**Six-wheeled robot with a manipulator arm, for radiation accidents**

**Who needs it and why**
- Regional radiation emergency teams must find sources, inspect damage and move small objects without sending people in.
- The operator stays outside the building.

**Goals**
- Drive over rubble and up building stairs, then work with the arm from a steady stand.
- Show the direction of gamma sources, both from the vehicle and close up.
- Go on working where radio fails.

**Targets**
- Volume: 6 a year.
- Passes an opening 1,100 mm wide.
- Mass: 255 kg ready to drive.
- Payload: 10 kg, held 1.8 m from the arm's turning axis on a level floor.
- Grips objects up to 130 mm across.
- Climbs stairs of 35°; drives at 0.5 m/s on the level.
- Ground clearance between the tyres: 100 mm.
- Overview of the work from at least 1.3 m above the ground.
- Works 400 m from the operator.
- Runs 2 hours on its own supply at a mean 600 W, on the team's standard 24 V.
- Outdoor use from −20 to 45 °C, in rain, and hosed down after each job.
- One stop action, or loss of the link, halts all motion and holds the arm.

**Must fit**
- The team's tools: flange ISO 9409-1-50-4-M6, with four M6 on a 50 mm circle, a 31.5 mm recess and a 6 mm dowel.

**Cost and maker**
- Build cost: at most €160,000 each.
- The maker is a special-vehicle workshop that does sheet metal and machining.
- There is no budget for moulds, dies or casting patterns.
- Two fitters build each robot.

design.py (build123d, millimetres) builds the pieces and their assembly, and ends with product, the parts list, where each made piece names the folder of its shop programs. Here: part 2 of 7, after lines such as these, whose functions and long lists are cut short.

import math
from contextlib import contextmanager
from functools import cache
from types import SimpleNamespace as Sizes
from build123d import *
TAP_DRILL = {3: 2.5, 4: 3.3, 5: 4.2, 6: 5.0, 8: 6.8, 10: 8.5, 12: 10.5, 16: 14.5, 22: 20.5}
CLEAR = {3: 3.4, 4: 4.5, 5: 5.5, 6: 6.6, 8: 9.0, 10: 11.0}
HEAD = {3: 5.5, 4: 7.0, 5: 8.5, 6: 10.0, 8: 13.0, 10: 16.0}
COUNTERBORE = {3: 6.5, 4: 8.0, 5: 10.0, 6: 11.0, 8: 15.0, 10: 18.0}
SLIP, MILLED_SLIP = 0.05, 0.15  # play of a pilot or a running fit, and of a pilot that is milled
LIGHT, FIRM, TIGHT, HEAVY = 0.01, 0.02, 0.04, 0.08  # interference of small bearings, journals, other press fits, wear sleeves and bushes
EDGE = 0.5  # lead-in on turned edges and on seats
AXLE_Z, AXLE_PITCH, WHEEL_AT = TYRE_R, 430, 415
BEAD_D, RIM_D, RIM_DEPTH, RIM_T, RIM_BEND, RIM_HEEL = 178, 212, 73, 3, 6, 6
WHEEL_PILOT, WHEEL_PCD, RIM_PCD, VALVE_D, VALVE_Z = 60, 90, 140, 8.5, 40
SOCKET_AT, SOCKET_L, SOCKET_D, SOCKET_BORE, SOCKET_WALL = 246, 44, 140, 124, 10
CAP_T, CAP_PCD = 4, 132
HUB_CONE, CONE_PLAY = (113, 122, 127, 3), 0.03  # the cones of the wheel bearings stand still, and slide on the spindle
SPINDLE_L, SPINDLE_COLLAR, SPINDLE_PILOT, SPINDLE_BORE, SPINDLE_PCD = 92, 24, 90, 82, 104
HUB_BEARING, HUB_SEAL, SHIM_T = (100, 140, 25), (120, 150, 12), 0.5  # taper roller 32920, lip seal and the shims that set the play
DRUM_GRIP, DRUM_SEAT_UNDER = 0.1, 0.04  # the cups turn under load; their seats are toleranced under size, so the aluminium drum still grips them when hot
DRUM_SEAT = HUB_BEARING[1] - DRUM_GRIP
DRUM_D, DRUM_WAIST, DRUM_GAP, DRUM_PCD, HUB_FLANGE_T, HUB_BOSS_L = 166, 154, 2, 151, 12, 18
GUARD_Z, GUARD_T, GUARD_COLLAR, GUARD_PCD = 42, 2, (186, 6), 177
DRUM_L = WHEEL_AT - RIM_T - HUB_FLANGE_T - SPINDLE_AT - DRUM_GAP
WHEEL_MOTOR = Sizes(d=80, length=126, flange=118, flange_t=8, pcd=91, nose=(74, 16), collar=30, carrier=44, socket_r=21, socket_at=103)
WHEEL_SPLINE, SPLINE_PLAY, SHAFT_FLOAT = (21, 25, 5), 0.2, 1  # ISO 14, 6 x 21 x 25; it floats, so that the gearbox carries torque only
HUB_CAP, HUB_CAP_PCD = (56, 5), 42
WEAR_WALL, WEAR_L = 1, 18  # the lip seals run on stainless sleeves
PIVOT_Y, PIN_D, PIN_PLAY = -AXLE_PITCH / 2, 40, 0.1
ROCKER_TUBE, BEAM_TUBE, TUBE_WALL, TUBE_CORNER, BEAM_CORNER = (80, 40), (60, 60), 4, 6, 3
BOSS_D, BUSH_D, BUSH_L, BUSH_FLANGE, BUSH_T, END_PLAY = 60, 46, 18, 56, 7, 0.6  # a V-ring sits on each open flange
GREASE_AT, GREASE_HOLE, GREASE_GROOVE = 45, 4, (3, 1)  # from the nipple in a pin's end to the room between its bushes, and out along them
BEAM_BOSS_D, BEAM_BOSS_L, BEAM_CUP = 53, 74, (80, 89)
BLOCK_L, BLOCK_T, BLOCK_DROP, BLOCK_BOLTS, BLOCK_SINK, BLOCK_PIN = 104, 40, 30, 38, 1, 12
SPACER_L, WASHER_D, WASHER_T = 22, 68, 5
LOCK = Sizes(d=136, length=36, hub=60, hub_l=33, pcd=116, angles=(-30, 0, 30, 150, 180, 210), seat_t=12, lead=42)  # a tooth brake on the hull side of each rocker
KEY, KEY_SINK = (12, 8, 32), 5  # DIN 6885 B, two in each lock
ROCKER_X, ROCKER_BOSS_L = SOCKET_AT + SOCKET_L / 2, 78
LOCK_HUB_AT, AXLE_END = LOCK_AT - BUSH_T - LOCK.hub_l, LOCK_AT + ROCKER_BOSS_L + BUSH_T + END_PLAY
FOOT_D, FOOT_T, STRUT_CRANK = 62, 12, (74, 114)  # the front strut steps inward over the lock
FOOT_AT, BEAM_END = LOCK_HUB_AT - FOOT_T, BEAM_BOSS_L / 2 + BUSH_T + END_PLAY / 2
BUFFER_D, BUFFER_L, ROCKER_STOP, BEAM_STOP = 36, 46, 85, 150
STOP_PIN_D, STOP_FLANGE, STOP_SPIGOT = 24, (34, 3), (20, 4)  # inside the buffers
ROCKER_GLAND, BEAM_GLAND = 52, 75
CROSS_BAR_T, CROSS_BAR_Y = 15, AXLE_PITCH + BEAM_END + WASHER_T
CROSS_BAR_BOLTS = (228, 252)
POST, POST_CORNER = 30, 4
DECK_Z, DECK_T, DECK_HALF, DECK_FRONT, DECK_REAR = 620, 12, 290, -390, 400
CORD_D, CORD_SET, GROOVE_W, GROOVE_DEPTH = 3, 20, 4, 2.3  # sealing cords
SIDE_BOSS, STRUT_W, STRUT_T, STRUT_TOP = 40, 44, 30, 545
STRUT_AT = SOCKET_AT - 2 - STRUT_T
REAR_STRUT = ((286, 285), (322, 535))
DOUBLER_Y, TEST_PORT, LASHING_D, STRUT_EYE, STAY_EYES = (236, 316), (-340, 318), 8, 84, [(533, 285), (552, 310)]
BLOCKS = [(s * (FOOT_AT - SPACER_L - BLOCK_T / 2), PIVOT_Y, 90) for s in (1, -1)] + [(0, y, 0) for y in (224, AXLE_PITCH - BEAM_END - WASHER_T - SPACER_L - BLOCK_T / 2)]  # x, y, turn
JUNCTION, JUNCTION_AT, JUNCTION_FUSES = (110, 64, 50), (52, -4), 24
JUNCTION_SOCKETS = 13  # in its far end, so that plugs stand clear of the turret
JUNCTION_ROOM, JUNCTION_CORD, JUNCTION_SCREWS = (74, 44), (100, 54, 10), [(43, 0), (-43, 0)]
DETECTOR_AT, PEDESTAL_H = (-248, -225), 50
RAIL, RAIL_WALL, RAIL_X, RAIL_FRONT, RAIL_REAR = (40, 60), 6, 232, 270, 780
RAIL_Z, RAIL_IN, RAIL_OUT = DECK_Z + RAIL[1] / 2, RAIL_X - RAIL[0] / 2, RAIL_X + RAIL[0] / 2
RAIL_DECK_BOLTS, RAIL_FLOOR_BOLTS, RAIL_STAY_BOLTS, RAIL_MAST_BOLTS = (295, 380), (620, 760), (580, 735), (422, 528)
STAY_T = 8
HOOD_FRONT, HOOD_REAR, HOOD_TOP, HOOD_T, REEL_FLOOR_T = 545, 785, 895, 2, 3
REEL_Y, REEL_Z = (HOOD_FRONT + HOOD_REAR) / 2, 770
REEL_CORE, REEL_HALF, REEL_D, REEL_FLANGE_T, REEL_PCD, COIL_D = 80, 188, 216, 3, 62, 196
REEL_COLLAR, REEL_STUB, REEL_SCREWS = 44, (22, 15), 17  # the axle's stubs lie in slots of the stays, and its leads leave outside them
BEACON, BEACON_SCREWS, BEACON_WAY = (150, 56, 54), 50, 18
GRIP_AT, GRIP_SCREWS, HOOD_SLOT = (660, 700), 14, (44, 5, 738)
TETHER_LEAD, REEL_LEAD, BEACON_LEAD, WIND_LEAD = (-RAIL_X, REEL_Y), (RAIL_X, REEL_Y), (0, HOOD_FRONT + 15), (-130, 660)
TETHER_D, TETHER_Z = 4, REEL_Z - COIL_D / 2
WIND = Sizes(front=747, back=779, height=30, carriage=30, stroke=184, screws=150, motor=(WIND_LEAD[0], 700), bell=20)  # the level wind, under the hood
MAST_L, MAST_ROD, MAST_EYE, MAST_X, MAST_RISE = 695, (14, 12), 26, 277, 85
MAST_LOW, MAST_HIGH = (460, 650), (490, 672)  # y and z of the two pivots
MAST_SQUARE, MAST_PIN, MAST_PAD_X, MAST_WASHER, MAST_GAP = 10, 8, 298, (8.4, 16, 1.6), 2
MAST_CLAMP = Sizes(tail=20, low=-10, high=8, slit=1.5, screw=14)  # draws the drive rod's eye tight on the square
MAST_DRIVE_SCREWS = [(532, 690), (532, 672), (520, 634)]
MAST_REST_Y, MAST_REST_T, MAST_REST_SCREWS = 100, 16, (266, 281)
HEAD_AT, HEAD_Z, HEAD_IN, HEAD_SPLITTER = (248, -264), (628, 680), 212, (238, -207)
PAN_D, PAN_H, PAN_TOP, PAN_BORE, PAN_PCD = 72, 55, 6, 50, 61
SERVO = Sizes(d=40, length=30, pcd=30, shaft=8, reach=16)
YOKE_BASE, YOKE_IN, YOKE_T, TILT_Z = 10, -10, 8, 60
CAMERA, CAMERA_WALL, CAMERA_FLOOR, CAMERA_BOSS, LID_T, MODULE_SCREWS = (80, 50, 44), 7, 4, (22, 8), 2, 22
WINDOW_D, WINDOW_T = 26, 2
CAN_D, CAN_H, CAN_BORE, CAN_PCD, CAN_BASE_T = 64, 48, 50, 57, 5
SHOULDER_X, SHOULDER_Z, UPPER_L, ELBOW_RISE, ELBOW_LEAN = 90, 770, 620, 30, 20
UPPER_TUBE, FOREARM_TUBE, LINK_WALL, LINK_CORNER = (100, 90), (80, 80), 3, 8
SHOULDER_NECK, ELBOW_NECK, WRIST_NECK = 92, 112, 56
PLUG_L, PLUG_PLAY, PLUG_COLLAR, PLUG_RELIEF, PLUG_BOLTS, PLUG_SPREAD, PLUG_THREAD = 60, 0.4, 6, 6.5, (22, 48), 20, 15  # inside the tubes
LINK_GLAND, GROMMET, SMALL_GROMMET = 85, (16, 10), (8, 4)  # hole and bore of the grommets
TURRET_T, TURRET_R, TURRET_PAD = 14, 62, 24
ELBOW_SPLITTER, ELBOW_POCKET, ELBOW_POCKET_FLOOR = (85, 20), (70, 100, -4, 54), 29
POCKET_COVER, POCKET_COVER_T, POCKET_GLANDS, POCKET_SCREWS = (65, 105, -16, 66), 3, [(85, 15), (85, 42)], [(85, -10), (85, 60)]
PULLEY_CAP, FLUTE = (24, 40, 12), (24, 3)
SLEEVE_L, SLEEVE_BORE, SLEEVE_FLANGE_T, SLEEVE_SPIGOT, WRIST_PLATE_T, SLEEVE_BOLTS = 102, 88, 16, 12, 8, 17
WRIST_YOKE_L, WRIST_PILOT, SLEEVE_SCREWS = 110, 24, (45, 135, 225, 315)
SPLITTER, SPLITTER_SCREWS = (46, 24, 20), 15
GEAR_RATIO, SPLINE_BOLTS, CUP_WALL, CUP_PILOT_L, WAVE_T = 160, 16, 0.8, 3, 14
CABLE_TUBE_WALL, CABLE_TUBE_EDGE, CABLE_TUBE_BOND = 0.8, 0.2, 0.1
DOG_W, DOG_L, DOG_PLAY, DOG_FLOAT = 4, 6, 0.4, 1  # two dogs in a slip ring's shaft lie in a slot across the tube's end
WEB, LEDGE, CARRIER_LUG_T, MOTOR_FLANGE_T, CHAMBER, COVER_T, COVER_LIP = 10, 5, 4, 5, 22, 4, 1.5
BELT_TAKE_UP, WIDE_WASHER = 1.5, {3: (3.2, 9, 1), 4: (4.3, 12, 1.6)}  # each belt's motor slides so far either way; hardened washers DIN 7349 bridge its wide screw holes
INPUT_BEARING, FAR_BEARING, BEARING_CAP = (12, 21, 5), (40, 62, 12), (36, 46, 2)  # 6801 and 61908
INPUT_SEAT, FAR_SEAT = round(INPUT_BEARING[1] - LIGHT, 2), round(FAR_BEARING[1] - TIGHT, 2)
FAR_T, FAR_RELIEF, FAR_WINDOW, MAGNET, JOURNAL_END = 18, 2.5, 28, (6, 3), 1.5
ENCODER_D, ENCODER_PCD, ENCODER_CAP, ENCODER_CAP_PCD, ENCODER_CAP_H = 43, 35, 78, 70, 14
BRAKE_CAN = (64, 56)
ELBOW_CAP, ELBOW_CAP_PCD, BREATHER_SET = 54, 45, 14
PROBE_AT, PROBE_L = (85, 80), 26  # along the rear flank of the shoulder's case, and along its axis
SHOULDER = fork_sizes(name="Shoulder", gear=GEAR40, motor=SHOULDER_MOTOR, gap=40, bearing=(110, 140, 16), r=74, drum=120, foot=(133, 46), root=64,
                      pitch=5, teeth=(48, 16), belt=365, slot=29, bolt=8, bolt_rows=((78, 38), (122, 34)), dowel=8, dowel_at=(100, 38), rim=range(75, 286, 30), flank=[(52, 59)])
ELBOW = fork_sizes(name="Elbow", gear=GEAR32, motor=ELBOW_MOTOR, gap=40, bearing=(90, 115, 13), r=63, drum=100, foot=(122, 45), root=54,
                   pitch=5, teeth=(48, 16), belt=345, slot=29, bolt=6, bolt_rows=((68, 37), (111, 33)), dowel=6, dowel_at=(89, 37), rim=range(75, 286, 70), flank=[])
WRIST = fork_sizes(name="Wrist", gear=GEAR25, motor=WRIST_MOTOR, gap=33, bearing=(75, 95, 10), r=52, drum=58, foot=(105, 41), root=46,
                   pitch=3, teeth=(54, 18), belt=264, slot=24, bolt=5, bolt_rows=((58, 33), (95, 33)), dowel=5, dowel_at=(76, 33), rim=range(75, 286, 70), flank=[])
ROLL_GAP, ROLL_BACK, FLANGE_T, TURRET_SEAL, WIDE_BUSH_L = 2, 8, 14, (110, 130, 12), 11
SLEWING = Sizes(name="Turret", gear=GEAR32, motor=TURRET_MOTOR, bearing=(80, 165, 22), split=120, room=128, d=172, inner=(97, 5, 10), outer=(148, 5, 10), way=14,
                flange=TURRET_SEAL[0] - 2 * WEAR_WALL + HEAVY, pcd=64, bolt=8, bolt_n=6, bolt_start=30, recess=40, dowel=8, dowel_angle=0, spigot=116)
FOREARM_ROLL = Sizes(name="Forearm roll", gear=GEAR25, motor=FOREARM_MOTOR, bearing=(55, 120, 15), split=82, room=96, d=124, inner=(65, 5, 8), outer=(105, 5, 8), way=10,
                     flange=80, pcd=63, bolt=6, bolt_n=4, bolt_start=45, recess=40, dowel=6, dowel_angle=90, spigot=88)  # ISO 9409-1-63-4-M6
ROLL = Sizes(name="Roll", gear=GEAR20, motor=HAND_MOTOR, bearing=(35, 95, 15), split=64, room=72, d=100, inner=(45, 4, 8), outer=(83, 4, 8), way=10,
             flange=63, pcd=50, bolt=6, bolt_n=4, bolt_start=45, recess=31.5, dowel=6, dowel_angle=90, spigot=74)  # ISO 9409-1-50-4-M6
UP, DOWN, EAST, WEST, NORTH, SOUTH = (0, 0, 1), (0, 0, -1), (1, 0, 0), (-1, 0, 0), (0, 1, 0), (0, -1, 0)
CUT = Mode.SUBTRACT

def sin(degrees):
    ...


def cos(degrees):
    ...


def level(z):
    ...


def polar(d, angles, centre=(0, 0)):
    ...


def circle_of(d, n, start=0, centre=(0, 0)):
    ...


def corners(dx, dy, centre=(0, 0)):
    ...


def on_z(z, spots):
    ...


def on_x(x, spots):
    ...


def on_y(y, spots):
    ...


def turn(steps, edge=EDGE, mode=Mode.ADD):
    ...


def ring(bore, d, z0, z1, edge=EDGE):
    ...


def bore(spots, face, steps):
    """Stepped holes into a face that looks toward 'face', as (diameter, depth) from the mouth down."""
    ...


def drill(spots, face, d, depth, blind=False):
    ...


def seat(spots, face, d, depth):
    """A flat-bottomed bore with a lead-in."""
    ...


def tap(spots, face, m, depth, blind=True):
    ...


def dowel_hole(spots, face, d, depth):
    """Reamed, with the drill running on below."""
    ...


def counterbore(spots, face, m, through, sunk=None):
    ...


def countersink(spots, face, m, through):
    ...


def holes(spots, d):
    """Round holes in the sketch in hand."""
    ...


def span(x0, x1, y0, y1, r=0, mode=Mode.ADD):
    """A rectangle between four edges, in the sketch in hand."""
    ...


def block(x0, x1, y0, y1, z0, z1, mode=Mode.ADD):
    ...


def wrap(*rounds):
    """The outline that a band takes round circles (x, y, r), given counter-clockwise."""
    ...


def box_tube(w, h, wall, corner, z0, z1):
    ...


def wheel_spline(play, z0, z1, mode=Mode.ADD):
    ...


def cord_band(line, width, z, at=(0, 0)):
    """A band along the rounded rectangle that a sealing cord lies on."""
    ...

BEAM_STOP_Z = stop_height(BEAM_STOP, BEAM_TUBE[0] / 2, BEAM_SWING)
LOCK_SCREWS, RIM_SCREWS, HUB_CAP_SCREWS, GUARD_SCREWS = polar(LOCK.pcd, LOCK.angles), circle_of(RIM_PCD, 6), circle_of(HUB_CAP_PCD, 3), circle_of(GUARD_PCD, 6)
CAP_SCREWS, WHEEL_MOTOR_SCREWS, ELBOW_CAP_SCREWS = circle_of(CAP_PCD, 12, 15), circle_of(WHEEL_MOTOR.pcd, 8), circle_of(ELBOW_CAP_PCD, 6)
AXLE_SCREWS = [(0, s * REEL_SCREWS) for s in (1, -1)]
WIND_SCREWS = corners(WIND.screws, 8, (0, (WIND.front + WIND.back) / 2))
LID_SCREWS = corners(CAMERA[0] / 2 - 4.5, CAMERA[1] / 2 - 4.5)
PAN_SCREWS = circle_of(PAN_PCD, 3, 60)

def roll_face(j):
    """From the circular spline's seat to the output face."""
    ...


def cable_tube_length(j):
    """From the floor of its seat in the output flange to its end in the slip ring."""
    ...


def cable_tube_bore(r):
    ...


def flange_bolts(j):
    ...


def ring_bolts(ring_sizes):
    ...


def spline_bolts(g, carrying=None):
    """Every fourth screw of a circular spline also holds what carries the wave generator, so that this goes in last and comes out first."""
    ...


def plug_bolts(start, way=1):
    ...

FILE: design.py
def grease_way(end, way, side):
    """The thread in a pin's end, whose drill runs on to a cross hole on the unloaded side."""
    core, depth = TAP_DRILL[10], GREASE_AT + GREASE_HOLE
    bore([(0, 0, end)], (0, 0, way), [(10, 0), (10, 22), (core, 22), (core, depth), (0, depth + core * 0.18)])
    drill([Vector(side) * PIN_D / 2 + Vector(0, 0, end - way * GREASE_AT)], side, GREASE_HOLE, PIN_D / 2)


KEY_AT = LOCK_HUB_AT + LOCK.hub_l / 2


def make_cross_axle():
    """Its keys take the torque of the rocker locks, and its cross pins pass that on to the hull."""
    with BuildPart() as p:
        ring(0, PIN_D - PIN_PLAY, -AXLE_END, AXLE_END, 1)
        for s in (1, -1):
            grease_way(s * AXLE_END, s, NORTH)
            with BuildSketch(Plane((0, s * (PIN_D / 2 - KEY_SINK), 0), UP, (0, s, 0))), Locations((KEY_AT, 0), (-KEY_AT, 0)):
                SlotCenterToCenter(KEY[2], KEY[0])
            extrude(amount=KEY_SINK, mode=CUT)
        drill([(PIN_D / 2, 0, x) for x, _, _ in BLOCKS[:2]], EAST, BLOCK_PIN + 0.1, PIN_D)
    return p.part


def make_beam_pin():
    start = BLOCKS[2][1] - BLOCK_T / 2
    length = AXLE_PITCH + BEAM_END - start
    with BuildPart() as p:
        ring(0, PIN_D - PIN_PLAY, 0, length, 1)
        grease_way(length, 1, EAST)
        drill([(0, PIN_D / 2, y - start) for _, y, _ in BLOCKS[2:]], NORTH, BLOCK_PIN + 0.1, PIN_D)
    return p.part


def make_pivot_bush():
    width, depth = GREASE_GROOVE
    with BuildPart() as p:
        turn([(PIN_D + SLIP, -BUSH_L), (BUSH_D + HEAVY, -BUSH_L), (BUSH_D + HEAVY, 0), (BUSH_FLANGE, 0), (BUSH_FLANGE, BUSH_T), (PIN_D + SLIP, BUSH_T)])
        block(0, PIN_D / 2 + depth, -width / 2, width / 2, -BUSH_L, BUSH_T, CUT)
    return p.part


def make_pivot_spacer():
    with BuildPart() as p:
        ring(PIN_D + 0.2, 52, 0, SPACER_L)
    return p.part


def make_end_washer():
    """A bush's flange and the lip of its V-ring run on it."""
    with BuildPart() as p:
        ring(CLEAR[10], WASHER_D, 0, WASHER_T)
    return p.part


def make_thrust_washer():
    with BuildPart() as p:
        ring(PIN_D + 0.2, WASHER_D, 0, WASHER_T)
    return p.part


def make_stop_pin():
    """Takes the bending and the shear of an end stop off its screw."""
    (flange, t), (spigot, sunk) = STOP_FLANGE, STOP_SPIGOT
    with BuildPart() as p:
        turn([(CLEAR[10], -sunk), (spigot - SLIP, -sunk), (spigot - SLIP, 0), (flange, 0), (flange, t), (STOP_PIN_D, t), (STOP_PIN_D, BUFFER_L), (CLEAR[10], BUFFER_L)])
    return p.part


def strut(length, start=0, solid=55):
    """Round at both ends, or cut off square at 'start'; 'solid' is where its pocket begins."""
    with BuildSketch() as side:
        with Locations((0, length / 2)):
            SlotCenterToCenter(length, STRUT_W, rotation=90)
        if start:
            span(-STRUT_W, STRUT_W, -STRUT_W, start, mode=CUT)
    extrude(side.sketch, STRUT_T)
    with BuildSketch() as relief, Locations((0, (solid + length - 55) / 2)):  # lightened on the hull side
        SlotCenterToCenter(length - 55 - solid, STRUT_W - 16, rotation=90)
    extrude(relief.sketch, STRUT_T - 8, mode=CUT)
    counterbore([(0, length, STRUT_T)], UP, 10, STRUT_T)


def make_front_strut():
    (low, high), foot = STRUT_CRANK, FOOT_AT - STRUT_AT
    with BuildPart() as p:
        strut(STRUT_TOP - AXLE_Z, low, high + 30)
        block(-STRUT_W / 2, STRUT_W / 2, low, high, foot, 0)
        with BuildSketch(level(foot)) as side:
            span(-STRUT_W / 2, STRUT_W / 2, 0, low)
            Circle(FOOT_D / 2)
            fillet(side.vertices().filter_by(lambda v: 1 < v.Y < FOOT_D), 20)
        extrude(amount=FOOT_T)
        seat([(0, 0, foot + FOOT_T)], UP, PIN_D, FOOT_T)
    return p.part


def make_rear_strut():
    with BuildPart() as p:
        strut(math.dist(*REAR_STRUT))
        counterbore([(0, 0, STRUT_T)], UP, 10, STRUT_T)
        drill([(0, STRUT_EYE, STRUT_T)], UP, LASHING_D, STRUT_T)
    return p.part


def make_lifting_knob():
    with BuildPart() as p:
        turn([(0, 0), (46, 0), (50, 2), (50, 30), (34, 46), (0, 46)])
        counterbore([(0, 0, 46)], UP, 10, 46, 26.5)
    return p.part


def make_rocker_tube():
    half = AXLE_PITCH / 2
    with BuildPart() as p:
        box_tube(*ROCKER_TUBE, TUBE_WALL, TUBE_CORNER, SOCKET_D / 3 - half, half - SOCKET_D / 3)
        drill(on_y(ROCKER_TUBE[1] / 2, [(0, -half), (0, half)]), NORTH, SOCKET_D, ROCKER_TUBE[1])
        drill([(0, ROCKER_TUBE[1] / 2, 0)], NORTH, BOSS_D + 0.2, ROCKER_TUBE[1])
        tap(on_x(ROCKER_TUBE[0] / 2, [(0, s * ROCKER_GLAND) for s in (1, -1)]), EAST, 16, TUBE_WALL, False)
        drill([(0, -ROCKER_TUBE[1] / 2, -LOCK.lead)], SOUTH, 8, TUBE_WALL)  # for the lock's lead
    return p.part


def make_rocker_boss():
    """Its flange is welded to the hull side of the tube, and carries the lock."""
    top = ROCKER_BOSS_L
    with BuildPart() as p:
        turn([(BUSH_D, 0), (BOSS_D, 0), (BOSS_D, top - LOCK.seat_t), (LOCK.d, top - LOCK.seat_t), (LOCK.d, top), (BUSH_D, top)])
        tap(on_z(top, LOCK_SCREWS), UP, 8, LOCK.seat_t, False)
        drill([(0, -LOCK.lead, top)], UP, 8, LOCK.seat_t)
    return p.part


def make_drive_socket():
    floor = SOCKET_L - SOCKET_WALL
    with BuildPart() as p:
        turn([(SOCKET_BORE, 0), (SOCKET_D, 0), (SOCKET_D, SOCKET_L), (SPINDLE_PILOT, SOCKET_L), (SPINDLE_PILOT, floor), (SOCKET_BORE, floor)])
        drill(on_z(floor, circle_of(SPINDLE_PCD, 6)), DOWN, CLEAR[8], SOCKET_WALL)
        tap(on_z(0, CAP_SCREWS), DOWN, 3, 8)
        drill([(0, SOCKET_D / 2, SOCKET_L / 2 - 2)], NORTH, 16, 10)  # cable way into the tube
    return p.part


def o_ring_pilot(d, z0, way):
    """A pilot 8 long with the groove for a 2.5 cord, from its root to its end."""
    return [(w, z0 + way * z) for w, z in ((d - SLIP, 0), (d - SLIP, 2.4), (d - 4, 2.4), (d - 4, 5.7), (d - SLIP, 5.7), (d - SLIP, 8))]


def make_socket_cap():
    with BuildPart() as p:
        turn([(0, -CAP_T), (SOCKET_D, -CAP_T), (SOCKET_D, 0), *o_ring_pilot(SOCKET_BORE, 0, 1), (SOCKET_BORE - 12, 8), (SOCKET_BORE - 12, 0), (0, 0)], 0.3)
        countersink(on_z(-CAP_T, CAP_SCREWS), DOWN, 3, CAP_T)
    return p.part


def make_beam_tube():
    with BuildPart() as p:
        box_tube(*BEAM_TUBE, TUBE_WALL, BEAM_CORNER, -SOCKET_AT, SOCKET_AT)
        drill([(0, BEAM_TUBE[1] / 2, 0)], NORTH, BEAM_BOSS_D + 0.2, BEAM_TUBE[1])
        tap(on_x(BEAM_TUBE[0] / 2, [(0, s * BEAM_GLAND) for s in (1, -1)]), EAST, 16, TUBE_WALL, False)
    return p.part


def make_beam_boss():
    with BuildPart() as p:
        ring(BUSH_D, BEAM_BOSS_D, 0, BEAM_BOSS_L)
    return p.part


def make_beam_flange():
    (inside, cup), floor = BEAM_CUP, SOCKET_L - SOCKET_WALL
    with BuildPart() as p:
        turn([(0, 0), (cup, 0), (cup, floor), (SOCKET_D, floor), (SOCKET_D, SOCKET_L), (SPINDLE_PILOT, SOCKET_L), (SPINDLE_PILOT, SOCKET_L - 4.5), (inside, SOCKET_L - 4.5), (inside, 6), (0, 6)])
        drill([(WHEEL_MOTOR.socket_r, 0, 6)], UP, 16, 6)  # cable way into the tube, in line with the motor's plug
        drill(on_z(SOCKET_L, circle_of(SPINDLE_PCD, 6)), UP, CLEAR[8], SOCKET_WALL)
    return p.part


def make_cross_bar():
    half, low, high = RAIL_IN - STAY_T, CROSS_BAR_BOLTS[0] - 14, BEAM_STOP_Z + 20
    with BuildPart() as p:
        with BuildSketch() as outline:
            Polygon((-half, low), (-40, AXLE_Z - 32), (40, AXLE_Z - 32), (half, low), (half, high), (BEAM_STOP - 24, high), (50, AXLE_Z + 50), (-50, AXLE_Z + 50), (24 - BEAM_STOP, high), (-half, high), align=None)
            fillet(outline.vertices().filter_by(lambda v: abs(v.X) < half - 1), 20)
        extrude(amount=CROSS_BAR_T)
        drill([(0, AXLE_Z, CROSS_BAR_T)], UP, CLEAR[10], CROSS_BAR_T)
        sunk = STOP_SPIGOT[1] + 0.5
        bore(on_z(CROSS_BAR_T, [(s * BEAM_STOP, BEAM_STOP_Z) for s in (1, -1)]), UP, [(STOP_SPIGOT[0], 0), (STOP_SPIGOT[0], sunk), (CLEAR[10], sunk), (CLEAR[10], CROSS_BAR_T)])
        for s, face in ((1, EAST), (-1, WEST)):
            tap(on_x(s * half, [(z, CROSS_BAR_T / 2) for z in CROSS_BAR_BOLTS]), face, 6, 14)
    return p.part


# ================================================================ wheels
def make_spindle():
    inner, collar = HUB_BEARING[0] - CONE_PLAY, HUB_SEAL[0] - 2 * WEAR_WALL + HEAVY
    with BuildPart() as p:
        turn([(SPINDLE_BORE, -4), (SPINDLE_PILOT - SLIP, -4), (SPINDLE_PILOT - SLIP, 0), (collar, 0), (collar, SPINDLE_COLLAR - 3), (collar - 4, SPINDLE_COLLAR),
              (inner, SPINDLE_COLLAR), (inner, SPINDLE_L), (SPINDLE_BORE, SPINDLE_L)])
        tap(on_z(0, circle_of(SPINDLE_PCD, 6)), DOWN, 8, 17)
        tap(on_z(SPINDLE_L, WHEEL_MOTOR_SCREWS), UP, 5, 10)
    return p.part


def make_hub_drum():
    outer, width = DRUM_SEAT, HUB_BEARING[2]
    first, second, lip = SPINDLE_COLLAR + width - DRUM_GAP, SPINDLE_L - SHIM_T - width - DRUM_GAP, HUB_SEAL[2] + 1
    with BuildPart() as p:
        collar = [(DRUM_WAIST, GUARD_Z), (GUARD_COLLAR[0], GUARD_Z), (GUARD_COLLAR[0], GUARD_Z + GUARD_COLLAR[1]), (DRUM_WAIST, GUARD_Z + GUARD_COLLAR[1])]
        waist = [(DRUM_D, 18), (DRUM_WAIST, 18), *collar, (DRUM_WAIST, DRUM_L - 18), (DRUM_D, DRUM_L - 18)]
        turn([(HUB_SEAL[1], 0), (DRUM_D, 0), *waist, (DRUM_D, DRUM_L), (outer, DRUM_L), (outer, second), (outer - 10, second), (outer - 10, first), (outer, first), (outer, lip), (HUB_SEAL[1], lip)])
        tap(on_z(DRUM_L, circle_of(DRUM_PCD, 6, 30)), UP, 6, 12)
        tap(on_z(GUARD_Z, GUARD_SCREWS), DOWN, 4, GUARD_COLLAR[1], False)
    return p.part


def make_stone_guard():
    """Covers the gap between drum and rim."""
    with BuildPart() as p:
        with BuildSketch():
            Circle(RIM_D / 2)
            holes([(0, 0)], DRUM_D + 1)
            holes(GUARD_SCREWS, CLEAR[4])
        extrude(amount=GUARD_T)
    return p.part


def make_hub_flange():
    top, inside = HUB_FLANGE_T + HUB_BOSS_L, WHEEL_SPLINE[0] + SPLINE_PLAY
    with BuildPart() as p:
        turn([(inside, 0), (HUB_BEARING[1] - 14, 0), (HUB_BEARING[1] - 14, -8), *o_ring_pilot(DRUM_SEAT - DRUM_SEAT_UNDER, 0, -1)[::-1], (DRUM_D, 0), (DRUM_D, HUB_FLANGE_T - 2), (DRUM_D - 7, HUB_FLANGE_T),
              (WHEEL_PILOT - 0.3, HUB_FLANGE_T), (WHEEL_PILOT - 0.3, top), (inside, top)], 0.3)
        wheel_spline(SPLINE_PLAY, 0, top, CUT)
        tap(on_z(top, HUB_CAP_SCREWS), UP, 4, 9)
        tap(on_z(HUB_FLANGE_T, circle_of(WHEEL_PCD, 6)), UP, 8, HUB_FLANGE_T, False)
        drill(on_z(HUB_FLANGE_T, RIM_SCREWS), UP, 12, 4)  # room for the heads of the rim's own screws
        drill(on_z(HUB_FLANGE_T, circle_of(DRUM_PCD, 6, 30)), UP, CLEAR[6], HUB_FLANGE_T)
        drill(on_z(HUB_FLANGE_T, circle_of(DRUM_PCD, 6, 30)), UP, COUNTERBORE[6], 6.5)
    return p.part


def make_hub_cap():
    diameter, t = HUB_CAP
    with BuildPart() as p:
        turn([(0, 0), (diameter, 0), (diameter, t - 1), (diameter - 2, t), (0, t)])
        countersink(on_z(t, HUB_CAP_SCREWS), UP, 4, t)
    return p.part


def make_rim_half():
    """A dish with the bead seat and flange of a 7 inch rim."""
    r, inside = BEAD_D / 2, BEAD_D / 2 - RIM_T
    with BuildPart() as p:
        with BuildSketch(Plane.XZ) as section:
            Polygon((WHEEL_PILOT / 2, 0), (r, 0), (r, RIM_DEPTH - RIM_T), (RIM_D / 2, RIM_DEPTH - RIM_T), (RIM_D / 2, RIM_DEPTH), (inside, RIM_DEPTH), (inside, RIM_T), (WHEEL_PILOT / 2, RIM_T), align=None)
            for corner, radius in (((r, 0), RIM_T + RIM_HEEL), ((inside, RIM_T), RIM_HEEL), ((r, RIM_DEPTH - RIM_T), RIM_BEND), ((inside, RIM_DEPTH), RIM_BEND + RIM_T)):
                fillet(section.vertices().sort_by_distance(corner)[0], radius)
        revolve(axis=Axis.Z)
        drill(on_z(RIM_T, circle_of(WHEEL_PCD, 6)), UP, CLEAR[8], RIM_T)
        drill(on_z(RIM_T, RIM_SCREWS), UP, CLEAR[6], RIM_T)
        drill([(0, r, VALVE_Z)], NORTH, VALVE_D, 2 * RIM_T)
    return p.part


# ================================================================ reel carrier and hood
def make_rail():
    w, h = RAIL
    with BuildPart() as p:
        box_tube(w, h, RAIL_WALL, POST_CORNER, RAIL_FRONT, RAIL_REAR)
        tap(on_y(h / 2, [(0, z) for z in RAIL_DECK_BOLTS + RAIL_FLOOR_BOLTS]), NORTH, 6, RAIL_WALL, False)
        tap([(0, -h / 2, REEL_Y)], SOUTH, 16, RAIL_WALL, False)  # the reel's lead goes down through the rail
        drill([(0, h / 2, REEL_Y)], NORTH, GROMMET[0] + 4, RAIL_WALL)
        for s, face in ((1, EAST), (-1, WEST)):
            tap(on_x(s * w / 2, [(0, z) for z in RAIL_STAY_BOLTS + RAIL_MAST_BOLTS]), face, 6, RAIL_WALL, False)
    return p.part


STAY_LEG = (598, 634)


def make_stay():
    """Hangs the cross bar from a rail, and carries the reel's axle."""
    (front, back), y, low, high = STAY_LEG, CROSS_BAR_Y, DECK_Z + 2, DECK_Z + RAIL[1]
    first, last = RAIL_STAY_BOLTS[0] - 20, RAIL_STAY_BOLTS[1] + 20
    with BuildPart() as p:
        with BuildSketch() as outline:
            Polygon((y - 2, 214), (y + 32, 214), (back - 4, 380), (back, low), (last, low), (last, high), (REEL_Y + 22, REEL_Z + 22), (REEL_Y - 22, REEL_Z + 22),
                    (first, high), (first, low), (front, low), (front - 4, 394), (y + 26, 268), (y - 2, 268), align=None)
            fillet(outline.vertices(), 5)
            holes([(y + CROSS_BAR_T / 2, z) for z in CROSS_BAR_BOLTS] + [(at, RAIL_Z) for at in RAIL_STAY_BOLTS], CLEAR[6])
            with Locations((REEL_Y, REEL_Z + 20)):
                SlotCenterToCenter(40, REEL_STUB[0] + 0.5, rotation=90, mode=CUT)
            fillet(outline.vertices().filter_by(lambda v: v.Y > REEL_Z + 21 and abs(v.X - REEL_Y) < REEL_STUB[0] / 2 + 1), 3)
            holes([(REEL_Y + at, REEL_Z) for _, at in AXLE_SCREWS], CLEAR[5])
            holes(STAY_EYES, LASHING_D)
        extrude(amount=STAY_T)
    return p.part


def make_reel_floor():
    with BuildPart() as p:
        with BuildSketch():
            span(-RAIL_OUT - 10, RAIL_OUT + 10, HOOD_FRONT, HOOD_REAR + 25, 6)
            for s in (1, -1):
                span(s * (RAIL_IN - STAY_T - 1), s * (RAIL_IN + 1), HOOD_FRONT - 10, STAY_LEG[1] + 8, 3, CUT)
            holes([(s * RAIL_X, y) for s in (1, -1) for y in RAIL_FLOOR_BOLTS], CLEAR[6])
            holes([TETHER_LEAD, REEL_LEAD, BEACON_LEAD, WIND_LEAD], GROMMET[0])
            holes(WIND_SCREWS, CLEAR[5])
        extrude(amount=REEL_FLOOR_T)
    return p.part


def make_reel_flange():
    with BuildPart() as p:
        with BuildSketch():
            Circle(REEL_D / 2)
            holes([(0, 0)], REEL_COLLAR + 2)
            holes(circle_of(REEL_PCD, 4), CLEAR[5])
            holes(circle_of(150, 6), 36)
        extrude(amount=REEL_FLANGE_T)
    return p.part


def make_hood_front():
    """Front and top in one bend; the origin lies under the middle of the front face."""
    depth, height, t = HOOD_REAR - HOOD_FRONT, HOOD_TOP - DECK_Z, HOOD_T
    with BuildPart() as p:
        with BuildSketch(Plane.YZ) as section:
            Polygon((0, 0), (t, 0), (t, height - t), (depth, height - t), (depth, height), (0, height), align=None)
            fillet(section.vertices().sort_by_distance((t, height - t))[0], t)
            fillet(section.vertices().sort_by_distance((0, height))[0], 2 * t)
        extrude(amount=RAIL_OUT, both=True)
        for s in (1, -1):
            block(s * (RAIL_IN - 1), s * RAIL_OUT, 0, t, 0, RAIL[1] + 1, CUT)
        drill(on_z(height, [(s * BEACON_SCREWS, depth / 2) for s in (1, -1)]), UP, CLEAR[5], t)
        drill([(0, depth / 2, height)], UP, BEACON_WAY, t)
    return p.part


def make_hood_side():
    with BuildPart() as p:
        with BuildSketch() as outline:
            span(HOOD_FRONT, HOOD_REAR, DECK_Z, HOOD_TOP)
            fillet(outline.vertices().sort_by_distance((HOOD_FRONT, HOOD_TOP))[0], 2 * HOOD_T)
            holes([(y, RAIL_Z) for y in RAIL_STAY_BOLTS], CLEAR[6])
            holes([(GRIP_AT[0] + s * GRIP_SCREWS, GRIP_AT[1]) for s in (1, -1)], CLEAR[4])
            with Locations((GRIP_AT[0], HOOD_SLOT[2])):
                SlotOverall(*HOOD_SLOT[:2], mode=CUT)
        extrude(amount=HOOD_T)
    return p.part


def make_hood_back():
    with BuildPart() as p:
        with BuildSketch():
            span(-RAIL_OUT, RAIL_OUT, DECK_Z, HOOD_TOP - HOOD_T)
            with Locations((0, TETHER_Z)):  # the neck of the fairlead travels here
                SlotCenterToCenter(2 * WIND.stroke, 24, mode=CUT)
        extrude(amount=HOOD_T)
    return p.part

# ================================================================ deck fittings, mast and cameras
def make_junction_box():
    l, w, h = JUNCTION
    with BuildPart() as p:
        with BuildSketch():
            RectangleRounded(l, w, 6)
        extrude(amount=h)
        with BuildSketch():
            RectangleRounded(*JUNCTION_ROOM, 9)
        extrude(amount=h - 4, mode=CUT)
        extrude(cord_band(JUNCTION_CORD, GROOVE_W, 0), GROOVE_DEPTH, mode=CUT)
        tap(on_z(0, JUNCTION_SCREWS), DOWN, 4, 10)
        tap(on_y(-w / 2, [(s * JUNCTION_FUSES, h / 2) for s in (1, -1)]), SOUTH, 16, 12, False)
        tap(on_x(-l / 2, [(s * JUNCTION_SOCKETS, h / 2) for s in (1, -1)]), WEST, 12, 22, False)
    return p.part


def make_mast_bracket():
    t, pad = MAST_X - MAST_GAP - RAIL_OUT, MAST_PAD_X - RAIL_OUT
    with BuildPart() as p:
        with BuildSketch():
            add(wrap((422, 640, 14), (532, 634, 10), (532, 692, 10), (486, 684, 16), (422, 660, 14)))
        extrude(amount=t)
        with BuildSketch():
            add(wrap((520, 632, 8), (532, 634, 10), (532, 692, 10), (524, 692, 8)))
        extrude(amount=pad)
        counterbore([(RAIL_MAST_BOLTS[0], RAIL_Z, t)], UP, 6, t, t - 10)
        counterbore([(RAIL_MAST_BOLTS[1], RAIL_Z, pad)], UP, 6, pad, pad - 10)
        tap(on_z(t, [MAST_LOW]), UP, 6, 13)
        dowel_hole(on_z(t, [MAST_HIGH]), UP, MAST_PIN, 12)
        tap(on_z(pad, MAST_DRIVE_SCREWS), UP, 5, 12)
    return p.part


def mast_rod(driven):
    c, middle = MAST_CLAMP, MAST_ROD[1] / 2
    with BuildPart() as p:
        with BuildSketch() as outline:
            span(-MAST_L, 0, -MAST_ROD[0] / 2, MAST_ROD[0] / 2)
            with Locations((0, 0), (-MAST_L, 0)):
                Circle(MAST_EYE / 2)
            fillet(outline.vertices().filter_by(lambda v: abs(v.Y) > 1), 12)
            holes([(-MAST_L, 0)], MAST_PIN)
            if driven:
                span(0, c.tail, c.low, c.high, 2)
                span(0, c.tail, -c.slit / 2, c.slit / 2, mode=CUT)
                Rectangle(MAST_SQUARE, MAST_SQUARE, rotation=45, mode=CUT)
            else:
                holes([(0, 0)], MAST_PIN)
        extrude(amount=MAST_ROD[1])
        if driven:
            drill([(c.screw, c.high, middle)], NORTH, CLEAR[4], c.high)
            tap([(c.screw, c.low, middle)], SOUTH, 4, -c.low, False)
    return p.part


def make_mast_drive_rod():
    return mast_rod(True)


def make_mast_guide_rod():
    return mast_rod(False)


def make_mast_head():
    y, (low, high), out = HEAD_AT[1], HEAD_Z, MAST_X - MAST_GAP
    with BuildPart() as p:
        with BuildSketch(level(low)):
            span(HEAD_IN, out, y - 38, MAST_HIGH[0] - MAST_L + 12, 6)
        extrude(amount=high - low)
        with BuildSketch(level(low)):  # lightened from below
            span(HEAD_IN + 6, out - 18, y - 32, MAST_HIGH[0] - MAST_L + 6, 9)
        extrude(amount=high - low - 16, mode=CUT)
        tap(on_z(high, circle_of(PAN_PCD, 3, 60, HEAD_AT) + circle_of(2 * SPLITTER_SCREWS, 2, 0, HEAD_SPLITTER)), UP, 4, 11)
        tap(on_x(out, [(at - MAST_L, z) for at, z in (MAST_LOW, MAST_HIGH)]), EAST, 6, 13)
    return p.part


def make_mast_rest():
    seat_z, inner = MAST_LOW[1] - MAST_ROD[0] / 2 - DECK_Z, MAST_REST_SCREWS[0] - 7
    with BuildPart() as p:
        with BuildSketch(level(-MAST_REST_T / 2)) as outline:
            Polygon((inner, 0), (DECK_HALF, 0), (DECK_HALF, seat_z), (MAST_X - 4, seat_z), (MAST_X - 4, 80), (inner, 80), align=None)
            fillet(outline.vertices().filter_by(lambda v: v.Y > 70), 6)
            fillet(outline.vertices().sort_by_distance((MAST_X - 4, seat_z))[0], 3.5)
        extrude(amount=MAST_REST_T)
        tap(on_y(0, [(x, 0) for x in MAST_REST_SCREWS]), SOUTH, 4, 10)
    return p.part


def make_pan_housing():
    with BuildPart() as p:
        turn([(PAN_BORE, 0), (PAN_D + 4, 0), (PAN_D + 4, 16), (PAN_D, 18), (PAN_D, PAN_H), (12, PAN_H), (12, PAN_H - PAN_TOP), (PAN_BORE, PAN_H - PAN_TOP)])
        counterbore(on_z(PAN_H, PAN_SCREWS), UP, 4, PAN_H)
        counterbore(on_z(PAN_H, circle_of(SERVO.pcd, 3)), UP, 3, PAN_TOP, 3)
        drill([(0, PAN_D / 2 + 2, 9)], NORTH, 8, 15)  # cable way
    return p.part


def make_pedestal():
    with BuildPart() as p:
        turn([(PAN_BORE - 4, 0), (PAN_D + 8, 0), (PAN_D + 8, PEDESTAL_H - 6), (PAN_D + 4, PEDESTAL_H), (PAN_BORE - 4, PEDESTAL_H)])
        tap(on_z(PEDESTAL_H, PAN_SCREWS), UP, 4, 11)
        tap(on_z(0, circle_of(PAN_PCD, 3)), DOWN, 4, 10)
    return p.part


def make_camera_yoke():
    """x along the tilt axis, z along the pan axis."""
    back, r = YOKE_IN - YOKE_T, SERVO.d / 2 + 1
    with BuildPart() as p:
        with BuildSketch(Plane.YZ.offset(back)):
            add(wrap((-14, 2, 2), (14, 2, 2), (0, TILT_Z, r)))
        extrude(amount=YOKE_T)
        with BuildSketch(Plane.YZ.offset(back)):
            span(-14, 14, 0, YOKE_BASE, 2)
        extrude(amount=14 - back)
        drill([(0, 0, YOKE_BASE)], UP, SERVO.shaft, YOKE_BASE)
        tap([(14, 0, YOKE_BASE / 2)], EAST, 4, 12, False)
        drill([(YOKE_IN, 0, TILT_Z)], EAST, 12, YOKE_T)
        counterbore(on_x(YOKE_IN, circle_of(SERVO.pcd, 3, 90, (0, TILT_Z))), EAST, 3, YOKE_T)
    return p.part


def make_camera_case():
    """Looks along +x; z is the tilt axis."""
    (l, w, h), (boss_d, boss_l) = CAMERA, CAMERA_BOSS
    with BuildPart() as p:
        with BuildSketch():
            RectangleRounded(l, w, 5)
        extrude(amount=h)
        with BuildSketch():
            Circle(boss_d / 2)
        extrude(amount=-boss_l)
        with BuildSketch(level(CAMERA_FLOOR)):
            RectangleRounded(l - 2 * CAMERA_WALL, w - 2 * CAMERA_WALL, 6.5)
        extrude(amount=h, mode=CUT)
        drill([(0, 0, -boss_l)], DOWN, SERVO.shaft, boss_l + CAMERA_FLOOR)
        tap([(0, boss_d / 2, -boss_l / 2)], NORTH, 4, 9, False)
        tap(on_z(h, LID_SCREWS), UP, 3, 7)
        drill(on_z(0, [(s * MODULE_SCREWS, 0) for s in (1, -1)]), DOWN, CLEAR[3], CAMERA_FLOOR)
        bore([(l / 2, 0, h / 2)], EAST, [(WINDOW_D, 0), (WINDOW_D, WINDOW_T), (20, WINDOW_T), (20, CAMERA_WALL)])
    return p.part


def make_camera_lid():
    with BuildPart() as p:
        with BuildSketch():
            RectangleRounded(*CAMERA[:2], 5)
            holes(LID_SCREWS, CLEAR[3])
        extrude(amount=LID_T)
    return p.part


def make_detector_base():
    hub = SERVO.reach - PAN_TOP - 1
    with BuildPart() as p:
        turn([(SERVO.shaft, 0), (CAMERA_BOSS[0], 0), (CAMERA_BOSS[0], hub), (CAN_D, hub), (CAN_D, hub + CAN_BASE_T), (SERVO.shaft, hub + CAN_BASE_T)])
        drill(on_z(hub, circle_of(CAN_PCD, 3, 60)), DOWN, CLEAR[3], CAN_BASE_T)
        tap([(CAMERA_BOSS[0] / 2, 0, hub / 2)], EAST, 4, 9, False)
    return p.part


def make_detector_can():
    with BuildPart() as p:
        turn([(CAN_BORE, 0), (CAN_D, 0), (CAN_D, CAN_H - 6), (CAN_D - 12, CAN_H), (0, CAN_H), (0, CAN_H - 5), (CAN_BORE, CAN_H - 5)])
        tap(on_z(0, circle_of(CAN_PCD, 3, 60)), DOWN, 3, 7)
        drill([(CAN_D / 2, 0, CAN_H / 2 - 2)], EAST, 18, 11)  # collimator mouth
    return p.part


# ================================================================ roll joints: turret, forearm and gripper
def roll_housing(j):
    g, (_, outer, _) = j.gear, j.bearing
    face = -g.length - ROLL_GAP
    with BuildPart() as p:
        turn([(g.cup, 0), (g.d, 0), (g.d, -g.t), (j.room, -g.t), (j.room, face), (outer, face), (outer, face - 3), (j.d, face - 3), (j.d, ROLL_BACK),
              (j.spigot - SLIP, ROLL_BACK), (j.spigot - SLIP, WEB), (g.cup, WEB)])
        counterbore(on_z(WEB, spline_bolts(g, False)), UP, g.bolt, WEB)
        drill(on_z(WEB, spline_bolts(g, True)), UP, CLEAR[g.bolt], WEB)
        drill(on_z(ROLL_BACK, ring_bolts(j.outer)), UP, CLEAR[j.outer[1]], ROLL_BACK - face)
    return p.part


def output_flange(j):
    g, inner, r = j.gear, j.bearing[0], j.motor.slip_ring
    face, top = -roll_face(j), -g.length
    floor, mouth = face + 6, top + CUP_PILOT_L
    way = [(j.way, floor), (j.way, mouth)]
    if r:  # the cable tube stands on a shoulder
        neck, seat_d, shoulder = cable_tube_bore(r), r.tube + CABLE_TUBE_BOND, mouth - r.tube_seat
        outside = [(j.way, floor), (j.way, floor + WIDE_BUSH_L), (neck, floor + WIDE_BUSH_L)] if j is ROLL else [(neck, floor)]
        way = [*outside, (neck, shoulder), (seat_d, shoulder), (seat_d, mouth)]
    with BuildPart() as p:
        pilot = [(g.bore - FIRM, mouth), (g.bore - FIRM, top)]  # centres the flexspline
        turn([*pilot, (inner, top), (inner, face + FLANGE_T), (j.flange, face + FLANGE_T), (j.flange, face), (j.recess, face), (j.recess, floor), *way])
        tap(on_z(top, circle_of(g.boss_pcd, g.boss_n)), UP, g.boss_bolt, 2 * g.boss_bolt + 3)
        tap(on_z(face, ring_bolts(j.inner)), DOWN, j.inner[1], FLANGE_T, False)
        tap(on_z(face, flange_bolts(j)), DOWN, j.bolt, 2 * j.bolt + 3 if j is SLEWING else FLANGE_T, blind=j is SLEWING)
        dowel_hole(on_z(face, polar(j.pcd, [j.dowel_angle])), DOWN, j.dowel, 9)
    return p.part


def cable_tube(j):
    r, length = j.motor.slip_ring, cable_tube_length(j)
    with BuildPart() as p:
        ring(cable_tube_bore(r), r.tube, 0, length, CABLE_TUBE_EDGE)
        block(-r.tube, r.tube, -DOG_W / 2, DOG_W / 2, length - DOG_L, length, CUT)
    return p.part


def make_turret_housing():
    return roll_housing(SLEWING)


def make_turret_flange():
    return output_flange(SLEWING)


def make_turret_cable_tube():
    return cable_tube(SLEWING)


def make_forearm_roll_housing():
    return roll_housing(FOREARM_ROLL)


def make_forearm_roll_flange():
    return output_flange(FOREARM_ROLL)


def make_roll_housing():
    return roll_housing(ROLL)


def make_roll_flange():
    return output_flange(ROLL)


def make_roll_cable_tube():
    return cable_tube(ROLL)


# ================================================================ fork joints: shoulder, elbow and wrist
def cheek_outline(j):
    length, half = j.foot
    return wrap((0, 0, j.r), (length - 10, 10 - half, 10), (length - 10, half - 10, 10))


def probe_spot(j):
    """Place and facing of the thread on a case's flank."""
    (along, z), dx, dy = PROBE_AT, j.foot[0] - 10, j.foot[1] - 10
    a = math.degrees(math.atan2(dy, dx) + math.acos((j.r - 10) / math.hypot(dx, dy)))
    return [(j.r * cos(a) + along * sin(a), j.r * sin(a) - along * cos(a), z)], (cos(a), sin(a), 0)


def chamber_r(j):
    return j.gear.pcd / 2 + HEAD[j.gear.bolt] / 2 + 1


def bolt_sink(j):
    """Depth of the counterbores in a drive case, which leaves 30 under the heads."""
    return j.top - j.gap - 30


def motor_room(m):
    return m.d + 2 * BELT_TAKE_UP + 1


def drive_case(j):
    g, m, motor = j.gear, j.motor, (j.centres, 0)
    floor, outer, width = j.seat + LEDGE, j.bearing_seat, j.bearing[2]
    with BuildPart() as p:
        with BuildSketch(level(j.gap)):
            add(cheek_outline(j))
        extrude(amount=j.top - j.gap)
        with BuildSketch(level(floor)):  # belt chamber
            Circle(chamber_r(j))
            with Locations((j.centres / 2, 0)):
                SlotCenterToCenter(j.centres, 2 * j.slot)
        extrude(amount=j.top - floor, mode=CUT)
        with BuildSketch(level(floor)):  # the wave generator passes here, and the motor's pilot slides to tension the belt
            Circle(g.cup / 2)
            with Locations(motor):
                SlotCenterToCenter(2 * BELT_TAKE_UP, m.pilot + 0.2)
        extrude(amount=-LEDGE, mode=CUT)
        bore([(0, 0, j.gap)], DOWN, [(outer + 2 * EDGE, 0), (outer, EDGE), (outer, width), (g.d, width), (g.d, j.seat - j.gap)])
        seat([(*motor, j.gap)], DOWN, motor_room(m), j.seat - j.gap)
        drill(on_z(floor, spline_bolts(g)), UP, CLEAR[g.bolt], LEDGE)
        drill(on_z(floor, circle_of(m.pcd, 4, 0, motor)), UP, m.bolt + 2 * BELT_TAKE_UP, LEDGE)
        counterbore(on_z(j.top, j.bolts), UP, j.bolt, j.top - j.gap, bolt_sink(j))
        dowel_hole(on_z(j.gap, j.dowels), DOWN, j.dowel, 11)
        tap(on_z(j.top, j.cover_screws), UP, 3, 7)
        if j is SHOULDER:
            tap(*probe_spot(j), 12, 10)
            tap([(-j.r, 0, j.top - BREATHER_SET)], WEST, 12, j.r - chamber_r(j) + 1, False)
    return p.part


def input_carrier(j):
    """Holds the input shaft's lower bearing, and closes the opening that the wave generator goes in by."""
    g = j.gear
    pilot = g.cup - (2 * SLIP if j is SHOULDER else SLIP)  # the shoulder's seat is milled, the others are bored
    with BuildPart() as p:
        ring(0, pilot, 1, WEB)
        with BuildSketch(level(LEDGE)) as lugs:
            Circle(pilot / 2)
            for angle in (0, 90):
                SlotCenterToCenter(g.pcd - 1, HEAD[g.bolt] + 2, rotation=angle)
            fillet(lugs.vertices().filter_by(lambda v: abs(2 * math.hypot(v.X, v.Y) - pilot) < 0.1 and min(abs(v.X), abs(v.Y)) > 1), 3.2)
        extrude(amount=CARRIER_LUG_T)
        drill([(0, 0, WEB)], UP, INPUT_BEARING[1] - 3, WEB)
        seat([(0, 0, WEB)], UP, INPUT_SEAT, INPUT_BEARING[2] + 1)
        drill(on_z(LEDGE + CARRIER_LUG_T, spline_bolts(g, True)), UP, CLEAR[g.bolt], CARRIER_LUG_T)
    return p.part


def can_screws():
    return circle_of(BRAKE_CAN[0] - 8, 3, 60, (ELBOW.centres, 0))


def case_cover(j):
    with BuildPart() as p:
        with BuildSketch():
            add(cheek_outline(j))
        extrude(amount=COVER_T)
        with BuildSketch():  # pilot
            Circle(chamber_r(j) - SLIP / 2)
        extrude(amount=-COVER_LIP)
        seat([(0, 0, COVER_T)], UP, BEARING_CAP[0], COVER_T + COVER_LIP)
        countersink(on_z(COVER_T, j.cover_screws), UP, 3, COVER_T)
        if j is SHOULDER:
            seat([(j.centres, 0, COVER_T)], UP, PULLEY_CAP[0], COVER_T)
        if j is ELBOW:
            countersink(on_z(0, can_screws()), DOWN, 3, COVER_T)
            tap(on_z(COVER_T, ELBOW_CAP_SCREWS), UP, 3, COVER_T + COVER_LIP, False)
    return p.part


def far_cheek(j):
    outer, width = FAR_SEAT, FAR_BEARING[2]
    with BuildPart() as p:
        with BuildSketch():
            add(cheek_outline(j))
        extrude(amount=-FAR_T)
        bore([(0, 0, 0)], UP, [(outer + 2 * EDGE, 0), (outer, EDGE), (outer, width), (outer - 7, width), (outer - 7, width + FAR_RELIEF), (FAR_WINDOW, width + FAR_RELIEF), (FAR_WINDOW, FAR_T)])
        drill([(j.centres, 0, 0)], UP, motor_room(j.motor), FAR_T)
        counterbore(on_z(-FAR_T, j.bolts), DOWN, j.bolt, FAR_T, 9)
        dowel_hole(on_z(0, j.dowels), UP, j.dowel, 11)
        tap(on_z(-FAR_T, circle_of(ENCODER_PCD, 2, 90)), DOWN, 3, FAR_T - width - FAR_RELIEF, False)
        tap(on_z(-FAR_T, circle_of(ENCODER_CAP_PCD, 3, 60)), DOWN, 3, 7)
    return p.part


def hub_core(j):
    """Journals, the room for the flexspline and its seat, and the pocket of the encoder's magnet."""
    g, near, width, far, far_width = j.gear, j.bearing[0] - FIRM, j.bearing[2], FAR_BEARING[0] - FIRM, FAR_BEARING[2]
    top, end, floor = j.gap + width, -j.gap - far_width - JOURNAL_END, j.seat - g.length
    turn([(0, end), (far - 2 * EDGE, end), (far, end + EDGE), (far, -j.gap), (far + 7, -j.gap), (far + 7, floor - 4), (near + 7, floor - 4), (near + 7, j.gap), (near, j.gap), (near, top - EDGE), (near - 2 * EDGE, top), (0, top)], 0)
    bore([(0, 0, top)], UP, [(g.cup + 3, 0), (g.cup + 3, top - floor - 1.5), (g.boss, top - floor - 1.5), (g.boss, top - floor)])
    tap(on_z(floor, circle_of(g.boss_pcd, g.boss_n)), UP, g.boss_bolt, 2 * g.boss_bolt + 3)
    drill([(0, 0, end)], DOWN, MAGNET[0] + 0.1, MAGNET[1] / 2)


def plug(start, middle, tube, half):
    """The end of a hub or yoke that goes into a link's tube, along +x, and the collar that the tube stops on."""
    depth, width = tube[0] / 2 - LINK_WALL - PLUG_PLAY / 2, tube[1] / 2 - LINK_CORNER - 1
    with BuildSketch() as tongue:
        span(start - 1, start + PLUG_L, middle - depth, middle + depth)
        chamfer(tongue.vertices().group_by(Axis.X)[-1], 1.5)
        holes([(start + PLUG_RELIEF, middle + s * depth) for s in (1, -1)], 2 * PLUG_RELIEF)
        span(start + 14, start + PLUG_L - 8, middle - depth + 20, middle + depth - 20, 8, CUT)
    extrude(tongue.sketch, width, both=True)
    block(start - PLUG_COLLAR, start, middle - tube[0] / 2, middle + tube[0] / 2, -half, half)
    for s, face in ((1, NORTH), (-1, SOUTH)):
        tap(on_y(middle + s * depth, plug_bolts(start)), face, 6, PLUG_THREAD)


def link_hub(j, neck, middle):
    """The drum between the cheeks, with the neck that carries the upper arm."""
    r, half, top = j.drum / 2, UPPER_TUBE[0] / 2, UPPER_TUBE[0] / 2 + middle
    lean = [(0, r), (neck - PLUG_COLLAR, top)] if top > r else [(0, top)]
    with BuildSketch() as side:
        Circle(r)
        Polygon((0, middle - half), (neck, middle - half), (neck, top), *lean[::-1], align=None)
        fillet(side.vertices().filter_by(lambda v: abs(math.hypot(v.X, v.Y) - r) < 0.01 and v.X > 1 and abs(v.Y) > 1), 12)
    extrude(side.sketch, j.gap - 1, both=True)
    plug(neck, middle, UPPER_TUBE, UPPER_TUBE[1] / 2)
    hub_core(j)


def make_shoulder_hub():
    with BuildPart() as p:
        link_hub(SHOULDER, SHOULDER_NECK, 0)
    return p.part


def make_elbow_hub():
    side = ELBOW.gap - 1
    wall = side - ELBOW_POCKET_FLOOR
    with BuildPart() as p:
        link_hub(ELBOW, ELBOW_NECK, ELBOW_RISE)
        with BuildSketch(level(-side)):  # room for the harness
            span(*ELBOW_POCKET, 10.5)
        extrude(amount=2 * side - wall, mode=CUT)
        with BuildSketch(level(-side)):
            span(*POCKET_COVER, 6.5)
        extrude(amount=POCKET_COVER_T, mode=CUT)
        tap(on_z(POCKET_COVER_T - side, POCKET_SCREWS), DOWN, 3, 8)
        drill([(ELBOW_NECK + PLUG_L, ELBOW_SPLITTER[1] + 5, 3)], EAST, 22, PLUG_L + 22)
        drill([(*ELBOW_SPLITTER, side)], UP, 22, wall)
        tap(on_z(side, circle_of(2 * SPLITTER_SCREWS, 2, 90, ELBOW_SPLITTER)), UP, 4, wall, False)
    return p.part


def make_pocket_cover():
    x0, x1, y0, y1 = POCKET_COVER
    with BuildPart() as p:
        with BuildSketch():
            span(x0 + 0.3, x1 - 0.3, y0 + 0.3, y1 - 0.3, 6.5)
        extrude(amount=POCKET_COVER_T)
        tap(on_z(0, POCKET_GLANDS), DOWN, 16, POCKET_COVER_T, False)
        countersink(on_z(0, POCKET_SCREWS), DOWN, 3, POCKET_COVER_T)
    return p.part


def make_wrist_hub():
    j, half = WRIST, SLEEVE_BOLTS + 8
    with BuildPart() as p:
        for d, low in ((j.drum, 1 - j.gap), (j.bearing[0] - FIRM + 7, j.seat - j.gear.length - 4)):
            with BuildSketch(level(low)) as side:
                Circle(d / 2)
                span(0, WRIST_NECK, -half, half)
                fillet(side.vertices().filter_by(lambda v: 1 < v.X < d / 2 and abs(v.Y) > 1), 9)
            extrude(amount=j.gap - 1 - low)
        hub_core(j)
        tap(on_x(WRIST_NECK, corners(SLEEVE_BOLTS, SLEEVE_BOLTS)), EAST, 5, 14)
        drill([(WRIST_NECK, 0, 0)], EAST, WRIST_PILOT, 4)
    return p.part


def yoke_holes(j, frame):
    """Motor bore, screws and dowels of both cheeks, in the block between them."""
    def spots(z, at):
        return [(frame * Pos(x, y, z)).position for x, y in at]

    axis = Plane(frame).z_dir
    drill(spots(j.gap, [(j.centres, 0)]), axis, motor_room(j.motor), 2 * j.gap)
    for s in (1, -1):
        tap(spots(s * j.gap, j.bolts), axis * s, j.bolt, 2 * j.bolt + 3)
        dowel_hole(spots(s * j.gap, j.dowels), axis * s, j.dowel + SLIP, 10)  # the dowels stay in the cheeks, which come off by hand


def make_turret():
    j, rise = SHOULDER, SHOULDER_Z - DECK_Z - (FLANGE_T - DECK_T)
    half = j.foot[1] + 2
    with BuildPart() as p:
        with BuildSketch():
            add(wrap((0, 0, TURRET_R), (SHOULDER_X + half - 4, 4 - j.gap, 4), (SHOULDER_X + half - 4, j.gap - 4, 4)))
        extrude(amount=TURRET_T)
        with BuildSketch():
            Circle(j.gap)
            span(0, SHOULDER_X, -j.gap, j.gap)
        extrude(amount=TURRET_PAD)
        with BuildSketch():
            span(SHOULDER_X - half, SHOULDER_X + half, -j.gap, j.gap, 4)
        extrude(amount=rise - j.root)
        turn([(0, 0), (SLEWING.recess - SLIP, 0), (SLEWING.recess - SLIP, EDGE - 4), (SLEWING.recess - SLIP - 2 * EDGE, -4), (0, -4)], 0)
        yoke_holes(j, Plane((SHOULDER_X, 0, rise), DOWN, NORTH).location)
        drill(on_z(TURRET_PAD, flange_bolts(SLEWING)), UP, CLEAR[SLEWING.bolt], TURRET_PAD)
        dowel_hole(on_z(0, polar(SLEWING.pcd, [SLEWING.dowel_angle])), DOWN, SLEWING.dowel + SLIP, 8)
        tap(on_z(TURRET_PAD, circle_of(2 * SPLITTER_SCREWS, 2, 90)), UP, 4, 7)
        drill([(0, 0, TURRET_PAD)], UP, SLEWING.way, TURRET_PAD + 4)  # the arm's cable comes up on the axis
    return p.part
